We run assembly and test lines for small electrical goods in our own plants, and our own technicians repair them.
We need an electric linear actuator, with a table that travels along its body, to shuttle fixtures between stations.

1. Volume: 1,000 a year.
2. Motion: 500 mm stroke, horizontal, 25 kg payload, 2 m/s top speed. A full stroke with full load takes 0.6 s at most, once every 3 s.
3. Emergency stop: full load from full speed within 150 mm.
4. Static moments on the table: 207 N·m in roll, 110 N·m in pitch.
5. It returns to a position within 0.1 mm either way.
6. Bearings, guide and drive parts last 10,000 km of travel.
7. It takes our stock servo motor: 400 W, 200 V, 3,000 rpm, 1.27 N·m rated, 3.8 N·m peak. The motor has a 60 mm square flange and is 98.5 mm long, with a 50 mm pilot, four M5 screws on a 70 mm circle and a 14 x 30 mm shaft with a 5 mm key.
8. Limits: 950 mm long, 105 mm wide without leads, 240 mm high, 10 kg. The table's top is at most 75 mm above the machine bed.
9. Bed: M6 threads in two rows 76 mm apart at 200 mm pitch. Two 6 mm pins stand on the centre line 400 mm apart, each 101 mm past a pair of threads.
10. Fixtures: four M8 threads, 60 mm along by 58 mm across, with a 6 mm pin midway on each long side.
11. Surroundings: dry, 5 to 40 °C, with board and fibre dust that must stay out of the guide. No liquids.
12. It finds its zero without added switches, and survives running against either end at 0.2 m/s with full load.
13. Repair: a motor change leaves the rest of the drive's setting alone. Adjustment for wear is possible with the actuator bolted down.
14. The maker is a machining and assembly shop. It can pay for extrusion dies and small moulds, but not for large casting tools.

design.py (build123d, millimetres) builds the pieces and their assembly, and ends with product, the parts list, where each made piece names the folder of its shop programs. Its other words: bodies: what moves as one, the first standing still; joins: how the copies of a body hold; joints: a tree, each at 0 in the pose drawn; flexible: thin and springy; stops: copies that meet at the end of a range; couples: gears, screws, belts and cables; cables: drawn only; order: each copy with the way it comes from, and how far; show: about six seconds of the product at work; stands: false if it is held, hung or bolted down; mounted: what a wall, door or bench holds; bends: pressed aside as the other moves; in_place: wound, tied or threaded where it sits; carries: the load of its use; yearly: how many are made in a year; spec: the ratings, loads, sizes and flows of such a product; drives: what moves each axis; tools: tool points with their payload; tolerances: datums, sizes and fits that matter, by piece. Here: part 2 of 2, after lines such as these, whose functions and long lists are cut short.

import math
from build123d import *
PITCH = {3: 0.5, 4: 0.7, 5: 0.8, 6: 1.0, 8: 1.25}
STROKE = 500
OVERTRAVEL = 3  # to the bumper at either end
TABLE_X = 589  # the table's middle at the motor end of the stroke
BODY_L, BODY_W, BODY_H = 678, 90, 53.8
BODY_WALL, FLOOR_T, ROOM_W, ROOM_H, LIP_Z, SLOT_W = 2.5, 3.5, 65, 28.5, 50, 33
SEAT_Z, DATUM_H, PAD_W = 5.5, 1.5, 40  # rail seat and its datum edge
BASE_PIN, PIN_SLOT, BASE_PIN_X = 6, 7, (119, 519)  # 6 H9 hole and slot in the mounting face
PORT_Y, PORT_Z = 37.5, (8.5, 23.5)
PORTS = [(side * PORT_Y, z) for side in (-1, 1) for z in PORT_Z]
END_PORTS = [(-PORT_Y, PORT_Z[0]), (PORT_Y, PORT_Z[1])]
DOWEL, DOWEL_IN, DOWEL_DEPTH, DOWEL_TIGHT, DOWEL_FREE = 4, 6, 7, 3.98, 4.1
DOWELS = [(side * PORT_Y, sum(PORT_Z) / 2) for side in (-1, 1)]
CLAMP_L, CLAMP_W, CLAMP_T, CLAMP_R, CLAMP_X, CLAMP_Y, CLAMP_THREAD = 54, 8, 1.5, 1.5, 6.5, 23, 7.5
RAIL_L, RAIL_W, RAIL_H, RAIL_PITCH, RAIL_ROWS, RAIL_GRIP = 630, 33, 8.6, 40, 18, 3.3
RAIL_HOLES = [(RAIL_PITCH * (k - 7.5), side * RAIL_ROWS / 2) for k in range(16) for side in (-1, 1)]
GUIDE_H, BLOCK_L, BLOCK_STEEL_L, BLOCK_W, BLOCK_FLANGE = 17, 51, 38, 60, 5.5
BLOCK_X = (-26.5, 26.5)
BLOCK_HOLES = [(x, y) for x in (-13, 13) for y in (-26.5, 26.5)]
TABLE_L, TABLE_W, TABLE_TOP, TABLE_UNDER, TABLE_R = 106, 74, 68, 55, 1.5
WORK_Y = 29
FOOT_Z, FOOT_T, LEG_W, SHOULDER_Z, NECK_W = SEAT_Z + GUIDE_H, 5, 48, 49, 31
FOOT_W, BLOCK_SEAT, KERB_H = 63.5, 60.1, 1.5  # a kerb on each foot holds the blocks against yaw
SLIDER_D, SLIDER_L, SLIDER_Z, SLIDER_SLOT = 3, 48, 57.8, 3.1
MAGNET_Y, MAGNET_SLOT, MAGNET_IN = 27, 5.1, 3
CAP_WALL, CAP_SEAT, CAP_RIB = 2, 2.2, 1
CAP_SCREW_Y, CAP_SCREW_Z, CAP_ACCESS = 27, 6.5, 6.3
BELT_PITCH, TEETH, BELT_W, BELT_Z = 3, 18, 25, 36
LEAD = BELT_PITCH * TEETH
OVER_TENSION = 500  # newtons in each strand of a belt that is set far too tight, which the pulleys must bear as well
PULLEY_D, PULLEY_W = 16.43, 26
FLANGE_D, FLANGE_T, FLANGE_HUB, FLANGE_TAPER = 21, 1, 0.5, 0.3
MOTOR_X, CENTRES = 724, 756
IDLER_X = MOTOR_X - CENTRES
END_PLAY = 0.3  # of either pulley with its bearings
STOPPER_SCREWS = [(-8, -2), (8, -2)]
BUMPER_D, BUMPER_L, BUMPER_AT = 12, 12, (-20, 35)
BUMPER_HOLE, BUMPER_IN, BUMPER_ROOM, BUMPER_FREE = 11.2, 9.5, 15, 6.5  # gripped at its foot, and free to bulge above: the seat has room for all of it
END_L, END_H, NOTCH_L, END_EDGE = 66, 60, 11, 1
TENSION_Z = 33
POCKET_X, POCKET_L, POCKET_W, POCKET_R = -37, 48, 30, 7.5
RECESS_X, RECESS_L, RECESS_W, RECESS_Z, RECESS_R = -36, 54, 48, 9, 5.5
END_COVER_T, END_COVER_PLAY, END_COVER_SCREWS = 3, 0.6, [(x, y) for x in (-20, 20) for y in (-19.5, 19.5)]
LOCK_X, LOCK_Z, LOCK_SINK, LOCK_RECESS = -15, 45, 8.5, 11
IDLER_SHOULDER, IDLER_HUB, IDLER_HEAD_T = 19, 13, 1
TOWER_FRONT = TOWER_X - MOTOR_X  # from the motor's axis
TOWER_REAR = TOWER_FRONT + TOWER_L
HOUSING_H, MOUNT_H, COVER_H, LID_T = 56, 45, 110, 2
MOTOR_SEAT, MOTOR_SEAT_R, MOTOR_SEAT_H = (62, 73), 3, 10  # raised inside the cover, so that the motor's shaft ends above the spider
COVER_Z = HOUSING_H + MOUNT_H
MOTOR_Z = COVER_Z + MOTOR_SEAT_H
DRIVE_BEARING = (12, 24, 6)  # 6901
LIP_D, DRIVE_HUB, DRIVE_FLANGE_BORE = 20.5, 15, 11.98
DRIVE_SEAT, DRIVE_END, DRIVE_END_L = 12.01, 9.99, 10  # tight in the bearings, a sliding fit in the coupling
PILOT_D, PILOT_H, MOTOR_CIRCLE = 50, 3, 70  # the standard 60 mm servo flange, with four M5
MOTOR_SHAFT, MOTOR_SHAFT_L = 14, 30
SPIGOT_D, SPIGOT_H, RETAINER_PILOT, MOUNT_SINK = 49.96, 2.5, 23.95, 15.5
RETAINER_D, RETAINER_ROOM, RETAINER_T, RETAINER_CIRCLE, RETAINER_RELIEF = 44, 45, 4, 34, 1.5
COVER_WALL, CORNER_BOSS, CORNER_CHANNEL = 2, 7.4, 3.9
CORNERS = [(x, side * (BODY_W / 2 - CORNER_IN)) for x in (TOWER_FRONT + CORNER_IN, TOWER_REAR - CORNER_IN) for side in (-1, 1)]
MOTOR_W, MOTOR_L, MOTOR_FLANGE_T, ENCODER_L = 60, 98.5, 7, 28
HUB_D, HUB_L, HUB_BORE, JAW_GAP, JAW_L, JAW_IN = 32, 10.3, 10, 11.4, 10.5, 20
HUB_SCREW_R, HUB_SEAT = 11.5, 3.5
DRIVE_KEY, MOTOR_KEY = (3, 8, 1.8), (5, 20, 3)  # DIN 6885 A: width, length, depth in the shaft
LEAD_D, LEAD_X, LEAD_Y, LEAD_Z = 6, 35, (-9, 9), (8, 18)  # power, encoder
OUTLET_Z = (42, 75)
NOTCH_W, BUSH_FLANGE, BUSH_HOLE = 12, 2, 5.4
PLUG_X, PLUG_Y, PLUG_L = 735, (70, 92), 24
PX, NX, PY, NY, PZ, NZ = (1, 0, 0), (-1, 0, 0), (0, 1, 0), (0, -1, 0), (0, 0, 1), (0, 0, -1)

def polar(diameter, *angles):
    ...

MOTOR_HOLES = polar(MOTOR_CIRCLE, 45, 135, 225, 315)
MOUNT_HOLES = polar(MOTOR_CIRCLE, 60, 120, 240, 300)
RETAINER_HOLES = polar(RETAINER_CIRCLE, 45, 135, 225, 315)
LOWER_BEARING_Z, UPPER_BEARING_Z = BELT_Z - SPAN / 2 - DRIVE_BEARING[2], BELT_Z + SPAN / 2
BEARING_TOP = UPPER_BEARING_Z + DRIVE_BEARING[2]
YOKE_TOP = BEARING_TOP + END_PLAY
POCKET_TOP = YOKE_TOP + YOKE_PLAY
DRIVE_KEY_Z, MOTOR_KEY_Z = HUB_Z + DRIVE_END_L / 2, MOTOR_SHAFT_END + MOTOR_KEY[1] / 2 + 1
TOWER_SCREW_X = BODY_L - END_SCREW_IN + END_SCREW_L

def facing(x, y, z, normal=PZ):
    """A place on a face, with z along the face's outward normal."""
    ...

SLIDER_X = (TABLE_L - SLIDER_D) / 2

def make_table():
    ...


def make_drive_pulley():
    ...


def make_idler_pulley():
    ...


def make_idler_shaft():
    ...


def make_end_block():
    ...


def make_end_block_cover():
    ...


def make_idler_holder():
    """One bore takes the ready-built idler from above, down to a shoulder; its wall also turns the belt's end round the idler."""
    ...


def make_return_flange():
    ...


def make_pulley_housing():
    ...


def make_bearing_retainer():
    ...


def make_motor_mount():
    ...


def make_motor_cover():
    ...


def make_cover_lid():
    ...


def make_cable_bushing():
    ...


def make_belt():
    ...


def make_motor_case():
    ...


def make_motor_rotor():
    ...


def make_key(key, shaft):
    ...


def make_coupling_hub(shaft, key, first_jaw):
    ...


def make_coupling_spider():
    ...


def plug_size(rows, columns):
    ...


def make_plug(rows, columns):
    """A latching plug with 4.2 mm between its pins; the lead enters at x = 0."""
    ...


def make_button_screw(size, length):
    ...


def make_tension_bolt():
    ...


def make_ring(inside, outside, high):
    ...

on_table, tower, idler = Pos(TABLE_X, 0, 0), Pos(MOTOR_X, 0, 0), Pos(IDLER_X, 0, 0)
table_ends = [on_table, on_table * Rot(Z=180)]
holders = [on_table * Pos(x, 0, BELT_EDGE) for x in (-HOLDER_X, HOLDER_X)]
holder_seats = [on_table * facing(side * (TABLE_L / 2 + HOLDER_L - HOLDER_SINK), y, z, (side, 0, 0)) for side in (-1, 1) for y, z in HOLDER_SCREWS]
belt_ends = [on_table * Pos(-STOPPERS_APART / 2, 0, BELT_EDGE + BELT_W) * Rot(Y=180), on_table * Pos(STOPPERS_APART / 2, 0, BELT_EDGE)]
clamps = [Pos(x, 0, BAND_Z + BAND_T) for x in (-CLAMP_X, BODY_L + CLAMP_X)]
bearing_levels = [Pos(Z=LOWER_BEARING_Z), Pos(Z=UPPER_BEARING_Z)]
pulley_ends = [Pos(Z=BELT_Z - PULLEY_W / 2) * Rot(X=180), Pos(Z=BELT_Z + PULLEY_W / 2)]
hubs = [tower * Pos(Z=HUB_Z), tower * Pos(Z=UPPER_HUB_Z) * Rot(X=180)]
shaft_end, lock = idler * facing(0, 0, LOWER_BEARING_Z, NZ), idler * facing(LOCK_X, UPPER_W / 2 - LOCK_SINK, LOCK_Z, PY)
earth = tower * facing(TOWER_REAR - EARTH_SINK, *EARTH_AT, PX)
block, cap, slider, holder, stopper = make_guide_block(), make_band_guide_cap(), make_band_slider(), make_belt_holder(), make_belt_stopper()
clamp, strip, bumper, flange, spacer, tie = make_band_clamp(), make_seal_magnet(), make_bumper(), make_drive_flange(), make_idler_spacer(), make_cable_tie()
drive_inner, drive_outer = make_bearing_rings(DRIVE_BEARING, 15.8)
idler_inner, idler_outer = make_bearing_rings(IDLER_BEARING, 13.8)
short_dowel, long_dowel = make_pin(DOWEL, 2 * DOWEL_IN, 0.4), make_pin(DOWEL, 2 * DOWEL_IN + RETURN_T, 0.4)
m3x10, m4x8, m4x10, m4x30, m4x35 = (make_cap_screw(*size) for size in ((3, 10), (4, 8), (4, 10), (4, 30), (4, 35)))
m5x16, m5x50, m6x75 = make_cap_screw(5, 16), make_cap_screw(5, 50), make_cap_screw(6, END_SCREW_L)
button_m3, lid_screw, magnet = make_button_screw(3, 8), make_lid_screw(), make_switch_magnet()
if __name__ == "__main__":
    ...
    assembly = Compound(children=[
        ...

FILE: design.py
        *[place * Pos(0, y, CLAMP_T) * button_m3 for place in clamps for y in (-CLAMP_Y, CLAMP_Y)],  # Clamp screw

        on_table * make_table(),  # Table-1
        *[on_table * Pos(x, 0, SEAT_Z) * block for x in BLOCK_X],  # Guide block
        *[on_table * facing(at + x, y, FOOT_Z - BLOCK_FLANGE, NZ) * m3x10 for at in BLOCK_X for x, y in BLOCK_HOLES],  # Block screw, thread lock
        *[end * Pos(TABLE_L / 2, 0, TABLE_UNDER) * cap for end in table_ends],  # Band guide cap
        *[end * facing(TABLE_L / 2 + CAP_SEAT, y, TABLE_UNDER + CAP_SCREW_Z, PX) * m3x10 for end in table_ends for y in (-CAP_SCREW_Y, CAP_SCREW_Y)],  # Cap screw, thread lock
        *[end * facing(SLIDER_X, 0, SLIDER_Z, PY) * slider for end in table_ends],  # Band slider
        *[place * holder for place in holders],  # Belt holder
        *[place * m4x35 for place in holder_seats],  # Holder screw, thread lock
        *[place * stopper for place in belt_ends],  # Belt stopper
        *[place * Pos(x, y, BELT_W) * m4x30 for place in holders for x, y in STOPPER_SCREWS],  # Stopper screw, thread lock
        *[on_table * Pos(0, y, FOOT_Z + MAGNET_IN) * magnet for y in (-MAGNET_Y, MAGNET_Y)],  # Switch magnet
        Pos(MOTOR_X - CENTRES / 2, 0, BELT_Z) * make_belt(),  # Belt-1

        Location() * make_end_block(),  # End block-1
        *[facing(-DOWEL_IN, y, z, PX) * short_dowel for y, z in DOWELS],  # End dowel
        *[facing(-END_L, y, z, NX) * m6x75 for y, z in END_PORTS],  # End block screw
        facing(-BUMPER_IN, *BUMPER_AT, PX) * bumper,  # Bumper-1
        Pos(RECESS_X, 0, RECESS_Z - END_COVER_T) * make_end_block_cover(),  # End block cover-1
        *[facing(RECESS_X + x, y, RECESS_Z - END_COVER_T, NZ) * m3x10 for x, y in END_COVER_SCREWS],  # End cover screw
        idler * make_idler_holder(),  # Idler holder-1
        facing(-END_L, 0, TENSION_Z, NX) * make_tension_bolt(),  # Tension bolt-1
        shaft_end * make_ring(6.4, 12, 1.6),  # Idler washer-1
        shaft_end * Pos(Z=1.6) * make_button_screw(6, 12),  # Idler shaft screw, thread lock-1
        lock * make_ring(5.3, 10, 1),  # Locking washer-1
        lock * Pos(Z=1) * m5x16,  # Locking screw-1
        idler * Pos(Z=BEARING_TOP) * make_idler_shaft(),  # Idler shaft-1
        idler * Pos(Z=BELT_Z) * make_idler_pulley(),  # Idler pulley-1
        *[idler * end * spacer for end in pulley_ends],  # Idler spacer
        *[idler * level * idler_inner for level in bearing_levels],  # Idler bearing inner ring
        *[idler * level * idler_outer for level in bearing_levels],  # Idler bearing outer ring

        Pos(BODY_L, 0, 0) * make_return_flange(),  # Return flange-1
        facing(BODY_L + BUMPER_IN, *BUMPER_AT, NX) * bumper,  # Bumper-2
        *[facing(BODY_L - DOWEL_IN, y, z, PX) * long_dowel for y, z in DOWELS],  # Housing dowel
        tower * make_pulley_housing(),  # Pulley housing-1
        *[facing(TOWER_SCREW_X, y, z, PX) * m6x75 for y, z in PORTS],  # Housing screw
        earth * make_ring(4.3, 8, 0.5),  # Earth washer-1
        earth * Pos(Z=0.5) * make_button_screw(4, 8),  # Earth screw-1
        tower * make_drive_pulley(),  # Drive pulley-1
        *[tower * end * flange for end in pulley_ends],  # Drive flange
        *[tower * level * drive_inner for level in bearing_levels],  # Drive bearing inner ring
        *[tower * level * drive_outer for level in bearing_levels],  # Drive bearing outer ring
        tower * Pos(Z=RECESS_Z) * make_bearing_retainer(),  # Bearing retainer-1
        *[tower * facing(x, y, RECESS_Z - RETAINER_T, NZ) * m3x10 for x, y in RETAINER_HOLES],  # Retainer screw
        tower * Pos(Z=DRIVE_KEY_Z) * make_key(DRIVE_KEY, HUB_BORE),  # Pulley key-1
        tower * Pos(Z=MOTOR_KEY_Z) * make_key(MOTOR_KEY, MOTOR_SHAFT),  # Motor key-1
        hubs[0] * make_coupling_hub(HUB_BORE, DRIVE_KEY, 30),  # Pulley hub-1
        hubs[1] * make_coupling_hub(MOTOR_SHAFT, MOTOR_KEY, 30),  # Motor hub-1
        *[place * facing(-HUB_SCREW_R, HUB_SEAT, HUB_L / 2, PY) * m4x10 for place in hubs],  # Hub screw, thread lock
        hubs[0] * Pos(Z=HUB_L) * make_coupling_spider(),  # Coupling spider-1
        tower * Pos(Z=HOUSING_H) * make_motor_mount(),  # Motor mount-1
        *[tower * Pos(x, y, MOTOR_Z - MOUNT_SINK) * m5x50 for x, y in MOUNT_HOLES],  # Mount screw
        tower * Pos(Z=MOTOR_Z) * make_motor_case(),  # Servo motor-1
        tower * Pos(Z=MOTOR_Z) * make_motor_rotor(),  # Servo rotor-1
        *[tower * Pos(x, y, MOTOR_Z + MOTOR_FLANGE_T) * m5x16 for x, y in MOTOR_HOLES],  # Motor screw
        tower * Pos(LEAD_X, (BODY_W - COVER_WALL) / 2, COVER_Z) * make_cable_bushing(),  # Cable bushing-1
        *[tower * Pos(LEAD_X, BODY_W / 2 - COVER_WALL - BUSH_FLANGE, COVER_Z + z) * tie for z in LEAD_Z],  # Cable tie
        tower * Pos(Z=COVER_Z) * make_motor_cover(),  # Motor cover-1
        tower * Pos(Z=COVER_Z + COVER_H) * make_cover_lid(),  # Cover lid-1
        *[tower * Pos(x, y, COVER_Z + COVER_H + LID_T) * lid_screw for x, y in CORNERS],  # Lid screw
        Pos(PLUG_X, PLUG_Y[0], 0) * make_plug(2, 2),  # Power plug-1
        Pos(PLUG_X, PLUG_Y[1], 0) * make_plug(3, 5),  # Encoder plug-1
    ])


def copies(name, *numbers):
    """copies("Pin", 3): Pin-1 to Pin-3; copies("Pin", 3, 4): Pin-3 and Pin-4."""
    first, last = (1, *numbers)[-2:]
    return [f"{name}-{n}" for n in range(first, last + 1)]


def made(name, material, finish, **more):
    return {name: {"folder": name.lower().replace(" ", "_"), "material": material, "finish": finish, **more}}


def put(names, way, travel):
    return {"put": [names] if isinstance(names, str) else names, "from": way, "travel": travel}


def motor_lead(k, rows):
    """From its outlet on the motor, down inside the cover, out through the bushing and down to its plug."""
    x, y, z, out, floor = MOTOR_X + LEAD_X, LEAD_Y[k], COVER_Z + LEAD_Z[k], PLUG_Y[k], plug_size(rows, 1)[1] / 2
    inner, outer, last = 22, out - BODY_W / 2 - 3, x - PLUG_X
    points = [
        ((x, y, MOTOR_Z + OUTLET_Z[k]), NZ), ((x, y, z + inner), NZ), ((x, y + inner, z), PY), ((x, out - outer, z), PY),
        ((x, out, z - outer), NZ), ((x, out, floor + last), NZ), ((PLUG_X, out, floor), NX),
    ]
    return [["frame", at, way] for at, way in points]


PROFILE, BAR, SHEET = "aluminium 6063-T6", "aluminium 6061-T6", "aluminium 5052-H32"
ANODISED, COATED = "aluminium", "#9a9a9c paint"
MOTOR = "AC servo motor 400 W 200 V 3 A, 60 mm flange, 1.27 N m rated, 3.8 N m peak, 3000 rpm, with 17-bit incremental encoder"
HUB_THREAD = [{"male": False, "d": 4, "pitch": PITCH[4], "from": [-HUB_SCREW_R, -0.5, HUB_L / 2], "to": [-HUB_SCREW_R, -11, HUB_L / 2]}]
RATED_N, PEAK_N = round(1270 * 2 * math.pi / LEAD), round(3800 * 2 * math.pi / LEAD, -1)
PAYLOAD_N, ROLL_NMM, PITCH_NMM = 245, 207_000, 110_000  # the table's static ratings

product = {
    "name": "Belt-driven electric linear actuator, 500 mm stroke",
    "yearly": 1000,
    "pieces": {
        **made("Body", PROFILE, ANODISED),
        **made("Table", "aluminium 6082-T6", ANODISED),  # the tunnel's floor sees 200 MPa in roll, too much for 6063-T6
        **made("Band guide cap", "acetal (POM)", "#dcdcdc plastic"),
        **made("Band slider", "acetal (POM)", "white plastic"),
        **made("Band clamp", "stainless steel 304", "stainless steel"),
        **made("Belt holder", "free-cutting steel 11SMnPb30", "zinc steel"),
        **made("Belt stopper", PROFILE, ANODISED),
        **made("Bumper", "TPU", "#c8862a plastic"),
        **made("End block", PROFILE, COATED),
        **made("End block cover", SHEET, ANODISED),
        **made("Idler holder", BAR, "aluminium"),
        **made("Idler shaft", "stainless steel 303", "stainless steel"),
        **made("Idler pulley", BAR, ANODISED),
        **made("Idler spacer", BAR, "aluminium"),
        **made("Return flange", BAR, COATED),
        **made("Pulley housing", PROFILE, COATED),
        **made("Drive pulley", BAR, ANODISED),
        **made("Drive flange", BAR, "aluminium"),
        **made("Bearing retainer", BAR, "aluminium"),
        **made("Motor mount", PROFILE, COATED),
        **made("Motor cover", PROFILE, ANODISED),
        **made("Cover lid", SHEET, ANODISED),
        **made("Cable bushing", "rubber NBR", "black rubber"),
        "Guide rail": {"bought": "profile rail, wide four-row type, size 17, 33 x 630", "material": "steel", "finish": "steel", "grams": 1200},
        "Guide block": {"bought": "flanged ball guide block for wide profile rail, size 17, light preload", "material": "steel", "finish": "steel", "grams": 130},
        "Belt": {"bought": "high-torque toothed belt 3GT, 3 mm pitch, 25 wide, steel cord, 500 N working pull at the teeth, 850 N allowed in a strand, open-ended, 485 teeth", "material": "rubber", "finish": "black rubber", "grams": 95},
        "Seal band": {"bought": "slit spring strip 40 x 0.1, hard-rolled stainless 430, rounded edges, cut to 700", "material": "stainless steel 430", "finish": "stainless steel", "grams": 22, "flexible": True},
        "Seal magnet": {"bought": "flexible magnet strip 3 x 1.5, cut to 676", "material": "rubber", "finish": "black rubber", "grams": 11},
        "Servo motor": {"bought": MOTOR, "material": "aluminium", "finish": "black paint", "grams": 950},
        "Servo rotor": {"bought": MOTOR, "material": "steel", "finish": "steel", "grams": 350},
        "Pulley hub": {"bought": "jaw coupling clamp hub, 32 across, 12.5 N m, bore 10 with keyway", "material": "aluminium", "finish": "aluminium", "grams": 24, "threads": HUB_THREAD},
        "Motor hub": {"bought": "jaw coupling clamp hub, 32 across, 12.5 N m, bore 14 with keyway", "material": "aluminium", "finish": "aluminium", "grams": 22, "threads": HUB_THREAD},
        "Coupling spider": {"bought": "jaw coupling spider, 32 across, polyurethane 98 Shore A", "material": "TPU", "finish": "#c0283a plastic", "grams": 5},
        "Pulley key": {"bought": "parallel key DIN 6885 A 3x3x8", "material": "steel", "finish": "steel", "grams": 0.5},
        "Motor key": {"bought": "parallel key DIN 6885 A 5x5x20", "material": "steel", "finish": "steel", "grams": 4},
        "Power plug": {"bought": "keyed motor power plug, 4 pins (U, V, W, earth), 600 V 9 A", "material": "PA6", "finish": "white plastic", "grams": 4},
        "Encoder plug": {"bought": "keyed encoder plug, 15 pins, 5 V", "material": "PA6", "finish": "white plastic", "grams": 9},
        "Drive bearing inner ring": {"bought": "BEARING 6901"},
        "Drive bearing outer ring": {"bought": "BEARING 6901"},
        "Idler bearing inner ring": {"bought": "BEARING 6900"},
        "Idler bearing outer ring": {"bought": "BEARING 6900"},
        "Switch magnet": {"bought": "neodymium block magnet 10 x 5 x 10, nickel plated, magnetised along its length", "material": "steel", "finish": "chrome", "grams": 4},
        "End dowel": {"bought": "ISO2338 4x12"},
        "Housing dowel": {"bought": "ISO2338 4x24"},
        "Rail screw, thread lock": {"bought": "ISO4762 M4x8"},
        "Block screw, thread lock": {"bought": "ISO4762 M3x10"},
        "Cap screw, thread lock": {"bought": "ISO4762 M3x10"},
        "End cover screw": {"bought": "ISO4762 M3x10"},
        "Retainer screw": {"bought": "ISO4762 M3x10"},
        "Hub screw, thread lock": {"bought": "ISO4762 M4x10"},
        "Stopper screw, thread lock": {"bought": "ISO4762 M4x30"},
        "Holder screw, thread lock": {"bought": "ISO4762 M4x35"},
        "Motor screw": {"bought": "ISO4762 M5x16"},
        "Mount screw": {"bought": "ISO4762 M5x50"},
        "End block screw": {"bought": "ISO4762 M6x75", "finish": "zinc steel"},
        "Housing screw": {"bought": "ISO4762 M6x75", "finish": "zinc steel"},
        "Clamp screw": {"bought": "ISO7380 M3x8"},
        "Earth screw": {"bought": "ISO7380 M4x8"},
        "Idler shaft screw, thread lock": {"bought": "ISO7380 M6x12"},
        "Locking screw": {"bought": "ISO4762 M5x16"},
        "Lid screw": {"bought": "extra-long pan head machine screw M3 x 120", "material": "steel", "finish": "zinc steel", "grams": 7, "threads": [{"male": True, "d": 3, "pitch": PITCH[3], "from": [0, 0, -100], "to": [0, 0, -120]}]},
        "Tension bolt": {"bought": "ISO4017 M5x20"},
        "Idler washer": {"bought": "ISO7089 M6"},
        "Locking washer": {"bought": "ISO7089 M5"},
        "Earth washer": {"bought": "serrated lock washer DIN 6798 A 4.3", "material": "steel", "finish": "zinc steel", "grams": 0.2},
        "Cable tie": {"bought": "cable tie 2.5 wide, tail cut off", "material": "PA6", "finish": "white plastic", "grams": 0.1},
    },
    "bodies": {
        "frame": ["Body-1"],
        "table": [
            "Table-1", *copies("Switch magnet", 2), *copies("Guide block", 2), *copies("Block screw, thread lock", 8), *copies("Band guide cap", 2), *copies("Cap screw, thread lock", 4),
            *copies("Band slider", 2), *copies("Belt holder", 2), *copies("Holder screw, thread lock", 4),
            *copies("Belt stopper", 2), *copies("Stopper screw, thread lock", 4),
        ],
        "drive shaft": [
            "Drive pulley-1", *copies("Drive flange", 2), *copies("Drive bearing inner ring", 2), "Pulley key-1", "Pulley hub-1",
            "Coupling spider-1", "Motor hub-1", *copies("Hub screw, thread lock", 2), "Motor key-1", "Servo rotor-1",
        ],
        "idler": ["Idler shaft-1", "Idler pulley-1", *copies("Idler spacer", 2), *copies("Idler bearing inner ring", 2), "Idler washer-1", "Idler shaft screw, thread lock-1"],
    },
    "joins": [
        *[[name, "Body-1", "glue"] for name in copies("Seal magnet", 2)],
        *[[name, "Body-1", "press"] for name in copies("End dowel", 2) + copies("Housing dowel", 2)],
        *[[name, "Drive pulley-1", "press"] for name in copies("Drive flange", 2) + copies("Drive bearing inner ring", 2) + ["Pulley key-1"]],
        *[[name, "Table-1", "glue"] for name in copies("Switch magnet", 2)],
        ["Bumper-1", "End block-1", "press"],
        ["Bumper-2", "Return flange-1", "press"],
        ["Motor key-1", "Servo rotor-1", "press"],
        ["Pulley hub-1", "Drive pulley-1", "clamp"],
        ["Motor hub-1", "Servo rotor-1", "clamp"],
    ],
    "joints": [
        {"name": "stroke", "type": "slide", "on": "frame", "moves": "table", "at": [TABLE_X, 0, SEAT_Z + RAIL_H / 2], "axis": PX, "range": [-STROKE - OVERTRAVEL, OVERTRAVEL]},
        {"name": "motor", "type": "hinge", "on": "frame", "moves": "drive shaft", "at": [MOTOR_X, 0, BELT_Z], "axis": PZ},
        {"name": "idler", "type": "hinge", "on": "frame", "moves": "idler", "at": [IDLER_X, 0, BELT_Z], "axis": PZ},
    ],
    "stops": [
        {"joint": "stroke", "at": -STROKE - OVERTRAVEL, "between": ["Belt holder-1", "Bumper-1"]},
        {"joint": "stroke", "at": OVERTRAVEL, "between": ["Belt holder-2", "Bumper-2"]},
    ],
    "couples": [
        {"follows": "motor", "drive": "stroke", "ratio": 360 / LEAD, "between": ["Drive pulley-1", "Belt stopper-2"], "belt": "Belt-1"},
        {"follows": "idler", "drive": "motor", "ratio": 1, "between": ["Idler pulley-1", "Drive pulley-1"], "belt": "Belt-1"},
    ],
    "bends": [["Seal band-1", name] for name in ["Table-1", *copies("Band guide cap", 2), *copies("Band slider", 2)]],
    "drives": [{"joint": "stroke", "by": ["Servo motor-1", "Servo rotor-1"], "rated": RATED_N, "peak": PEAK_N, "speed": 2000, "brake": False}],
    "tools": [{"on": "Table-1", "at": [TABLE_X, 0, TABLE_TOP], "payload_kg": 25}],
    "carries": [{"on": ["Table-1"], "newtons": PAYLOAD_N}],
    # The servo driver is a separate unit on 200 to 230 V AC, behind breaker, filter and contactor, with a braking resistor for 55 J a stop.
    # Its stop button first brakes the motor at peak torque (25 kg from 2 m/s within 125 mm) and then cuts the drive; if the mains fail, its dynamic brake shorts the windings.
    # Its position limits, and normally closed switches in the side grooves where the user fits them, end a move ahead of the bumpers; it homes at 30 mm/s.
    # Motor rail: the driver's inverter, three phases, 200 V, 3 A rated and 9 A peak, with earth, through the power plug and its 4 x 20 AWG lead.
    # Encoder rail: the driver's 5 V, 0.2 A, with the serial position signal, through the encoder plug and its shielded 28 AWG lead.
    # There is no holding brake or fan; the frame is earthed by the motor's earth core and at the earth screw.
    "cables": [
        {"d": LEAD_D, "finish": "black rubber", "through": motor_lead(0, 2)},
        {"d": LEAD_D, "finish": "black rubber", "through": motor_lead(1, 3)},
    ],
    "order": [
        {"put": ["Body-1"]},
        put(copies("Seal magnet", 2), PZ, 10),
        put("Guide rail-1", NX, BODY_L),
        put(copies("Rail screw, thread lock", len(RAIL_HOLES)), PZ, 60),
        {"group": "carriage", "steps": [
            {"put": ["Table-1"]},
            put(copies("Switch magnet", 2), NZ, 10),
            put(copies("Guide block", 2), NZ, 20),
            put(copies("Block screw, thread lock", 8), NZ, 20),  # with both blocks on a short setting rail
            put("Belt holder-1", NX, 20),
            put(copies("Holder screw, thread lock", 2), NX, 40),
            put("Belt holder-2", PX, 20),
            put(copies("Holder screw, thread lock", 3, 4), PX, 40),
        ]},
        put("@carriage", PX, 190),
        put(copies("End dowel", 2), NX, 15),
        put(copies("Housing dowel", 2), PX, 15),
        {"group": "idler", "steps": [
            {"put": ["Idler shaft-1"]},
            put(["Idler bearing outer ring-2", "Idler bearing inner ring-2"], NZ, 45),
            put("Idler spacer-2", NZ, 40),
            put("Idler pulley-1", NZ, 40),
            put("Idler spacer-1", NZ, 12),
            put(["Idler bearing outer ring-1", "Idler bearing inner ring-1"], NZ, 10),
            put("Idler washer-1", NZ, 10),
            put("Idler shaft screw, thread lock-1", NZ, 20),  # to 4 N m only, which the shaft's thin head bears
        ]},
        {"group": "yoke", "steps": [{"put": ["Idler holder-1"]}, put("@idler", PZ, 50)]},
        {"group": "idler end", "steps": [
            {"put": ["End block-1"]},
            put("Bumper-1", PX, 15),
            put("@yoke", NZ, 60),
            put("End block cover-1", NZ, 12),
            put(copies("End cover screw", 4), NZ, 20),
            put("Tension bolt-1", NX, 25),
        ]},
        {"group": "flange", "steps": [{"put": ["Return flange-1"]}, put("Bumper-2", NX, 15)]},
        {"group": "pulley shaft", "steps": [
            {"put": ["Drive pulley-1"]},
            put("Drive flange-1", NZ, 12),
            put("Drive flange-2", PZ, 25),
            put(["Drive bearing outer ring-1", "Drive bearing inner ring-1"], NZ, 10),
            put(["Drive bearing outer ring-2", "Drive bearing inner ring-2"], PZ, 25),
            put("Pulley key-1", PX, 10),
        ]},
        {"group": "drive end", "steps": [
            {"put": ["Pulley housing-1"]},
            put("@pulley shaft", NZ, 72),
            put("Bearing retainer-1", NZ, 20),
            put(copies("Retainer screw", 4), NZ, 20),
            put("Pulley hub-1", PZ, 15),  # down to the shaft's shoulder
            put("Hub screw, thread lock-1", PY, 25),
            put("Earth washer-1", PX, 5),
            put("Earth screw-1", PX, 12),
        ]},
        put("@flange", PX, 25),
        {"put": ["Belt-1"], "in_place": "threaded"},  # through the open body and the table; its ends are fed round both pulleys while the end pieces are still off
        put("@idler end", NX, 20),
        put("@drive end", PX, 15),
        put(copies("End block screw", 2), NX, 80),
        put(copies("Housing screw", 4), PX, 110),
        put(copies("Belt stopper", 2), PZ, 50),  # each is meshed with its end of the belt above the slot, and both go down into the holder together
        put(copies("Stopper screw, thread lock", 4), PZ, 55),
        put("Locking washer-1", PY, 15),  # once the tension bolt has drawn each strand to BELT_TENSION
        put("Locking screw-1", PY, 25),
        put("Band slider-1", PX, 10),
        put("Band slider-2", NX, 10),
        {"put": ["Seal band-1"], "in_place": "threaded"},
        put(copies("Band guide cap", 2), PZ, 20),
        put(copies("Cap screw, thread lock", 2), PX, 40),
        put(copies("Cap screw, thread lock", 3, 4), NX, 40),
        put("Band clamp-1", PZ, 20),
        put(copies("Clamp screw", 2), PZ, 25),
        put("Band clamp-2", PZ, 20),  # after one run of the table has smoothed the band onto its magnets; it is not pulled
        put(copies("Clamp screw", 3, 4), PZ, 25),
        put("Coupling spider-1", PZ, 15),
        put("Motor mount-1", PZ, 35),
        put(copies("Mount screw", 4), PZ, 60),
        {"group": "motor", "steps": [
            {"put": ["Servo motor-1", "Servo rotor-1"]},
            put("Motor key-1", PX, 10),
            put("Motor hub-1", NZ, 25),  # until its floor is flush with the shaft's end
            put("Hub screw, thread lock-2", NY, 25),
        ]},
        put("@motor", PZ, 35),  # the chamfered jaws turn the free rotor into line with the spider
        put(copies("Motor screw", 4), PZ, 120),
        put("Cable bushing-1", PZ, 25),  # opened over the leads
        {"put": copies("Cable tie", 2), "in_place": "tied"},
        put("Motor cover-1", PZ, 110),
        put("Cover lid-1", PZ, 10),
        put(copies("Lid screw", 4), PZ, 125),
        put(["Power plug-1", "Encoder plug-1"], PZ, 20),  # both come on the motor's leads
    ],
    "show": [
        {"move": {"stroke": -STROKE}, "seconds": 1.6},
        {"move": {"stroke": -STROKE / 2}, "seconds": 1},
        {"move": {"stroke": -STROKE}, "seconds": 1},
        {"move": {"stroke": 0}, "seconds": 1.6},
    ],
    "stands": False,
    "mounted": ["Body-1"],
    "spec": {
        "grams": 8100, "volts": 200, "watts": 400, "rpm": 2222,
        "loads": [
            {"joint": "motor", "newton_metres": 3.8},
            {"on": "Drive pulley-1", "newtons": 2 * OVER_TENSION + PEAK_N, "way": NX, "at": [MOTOR_X, 0, BELT_Z]},
            {"on": "Idler pulley-1", "newtons": 2 * OVER_TENSION + PEAK_N, "way": PX, "at": [IDLER_X, 0, BELT_Z]},
            {"on": "Table-1", "newtons": PEAK_N, "way": PX, "at": [TABLE_X, 0, TABLE_TOP]},
            {"on": "Table-1", "newtons": PAYLOAD_N, "way": NZ, "at": [TABLE_X, ROLL_NMM / PAYLOAD_N, TABLE_TOP]},
            {"on": "Table-1", "newtons": PAYLOAD_N, "way": NZ, "at": [TABLE_X - PITCH_NMM / PAYLOAD_N, 0, TABLE_TOP]},
        ],
    },
    "tolerances": {
        "Body": {
            "general": "ISO 2768-mK",
            "datums": [[BODY_L / 2, PORT_Y, 0], [BASE_PIN_X[1], 0, FLOOR_T], [BODY_L, 0, FLOOR_T]],
            "features": [{"at": [BODY_L / 2, 0, SEAT_Z], "place": 0.03}, {"at": [BASE_PIN_X[1], 0, FLOOR_T], "size": "H9"}],
        },
        "Table": {
            "general": "ISO 2768-mK",
            "datums": [[0, LEG_W / 2, FOOT_Z], [0, -WORK_Y, TABLE_TOP - 3], [TABLE_L / 2, 0, TABLE_TOP - 2]],
            "features": [
                {"at": [0, 0, TABLE_TOP], "place": 0.03}, {"at": [0, -WORK_Y, TABLE_TOP - 3], "size": "H9"},
                *[{"at": [BLOCK_X[1], side * BLOCK_SEAT / 2, FOOT_Z - KERB_H / 2], "place": 0.025} for side in (-1, 1)],
            ],
        },
        "Pulley housing": {
            "general": "ISO 2768-mK",
            "datums": [[TOWER_FRONT, 0, RECESS_Z], *[[TOWER_FRONT + 3, y, z] for y, z in DOWELS]],
            "features": [
                {"at": [0, 0, LOWER_BEARING_Z + 3], "size": "H7", "position": 0.05, "ra": 0.8},
                {"at": [(LIP_D + DRIVE_BEARING[1]) / 4, 0, BEARING_TOP + END_PLAY], "place": 0.05},
                {"at": [SPIGOT_D / 2, 0, HOUSING_H + 1], "size": "h7", "position": 0.05},
            ],
        },
        "Motor mount": {
            "general": "ISO 2768-mK",
            "datums": [[TOWER_REAR - 1, 0, 0], [*polar(PILOT_D, 45)[0], MOUNT_H / 2]],
            "features": [{"at": [*polar(PILOT_D, 45)[0], MOUNT_H / 2], "size": "H7"}, {"at": [MOTOR_SEAT[0] / 2 - 1, 18, MOUNT_H + MOTOR_SEAT_H], "place": 0.05}],
        },
        "Bearing retainer": {
            "general": "ISO 2768-mK",
            "datums": [[RETAINER_CIRCLE / 2, 0, 0], [RETAINER_PILOT / 2, 0, 3]],
            "features": [{"at": [RETAINER_PILOT / 2, 0, 3], "size": "h8"}, {"at": [LIP_D / 2 + 0.5, 0, LOWER_BEARING_Z - RECESS_Z], "place": 0.03}],
        },
        "Drive pulley": {
            "general": "ISO 2768-mK",
            "datums": [[DRIVE_SEAT / 2 + 0.5, 0, BELT_Z - PULLEY_W / 2], [DRIVE_SEAT / 2, 0, LOWER_BEARING_Z + 3]],
            "features": [
                *[{"at": [DRIVE_SEAT / 2, 0, z + 3], "size": "js6", "ra": 0.8} for z in (LOWER_BEARING_Z, UPPER_BEARING_Z)],
                {"at": [-DRIVE_END / 2, 0, DRIVE_KEY_Z], "size": "js7"}, {"at": [DRIVE_SEAT / 2 + 0.5, 0, BELT_Z + PULLEY_W / 2], "place": 0.05},
            ],
        },
        "Idler pulley": {
            "general": "ISO 2768-mK",
            "datums": [[IDLER_HUB / 2, 0, -PULLEY_W / 2], [0, 0, 0]],
            "features": [{"at": [0, 0, 0], "size": "H7"}, {"at": [IDLER_HUB / 2, 0, PULLEY_W / 2], "place": 0.05}],
        },
        **{name: {
            "general": "ISO 2768-mK",
            "datums": [[PULLEY_D / 2, 0, 0], [0, 0, FLANGE_T]],
            "features": [{"at": [0, 0, FLANGE_T], "size": "H7"}, {"at": [hub / 2 - 0.5, 0, FLANGE_T + FLANGE_HUB], "place": 0.03}],
        } for name, hub in (("Drive flange", DRIVE_HUB), ("Idler spacer", IDLER_HUB))},
        "Idler holder": {
            "general": "ISO 2768-mK",
            "datums": [[LOCK_X, 0, YOKE_TOP], [0, 0, LOWER_BEARING_Z + 3]],
            "features": [
                {"at": [0, 0, LOWER_BEARING_Z + 3], "size": "H7", "ra": 0.8},
                {"at": [IDLER_SHOULDER / 2 + 0.5, 0, LOWER_BEARING_Z], "place": 0.05}, {"at": [LOCK_X, 0, RECESS_Z], "place": 0.03},
            ],
        },
        "End block": {
            "general": "ISO 2768-mK",
            "datums": [[RECESS_X, POCKET_W / 2 + 4, RECESS_Z], *[[-3, y, z] for y, z in DOWELS]],
            "features": [{"at": [IDLER_X + LOCK_X, 0, POCKET_TOP], "place": 0.02}],
        },
    },
}
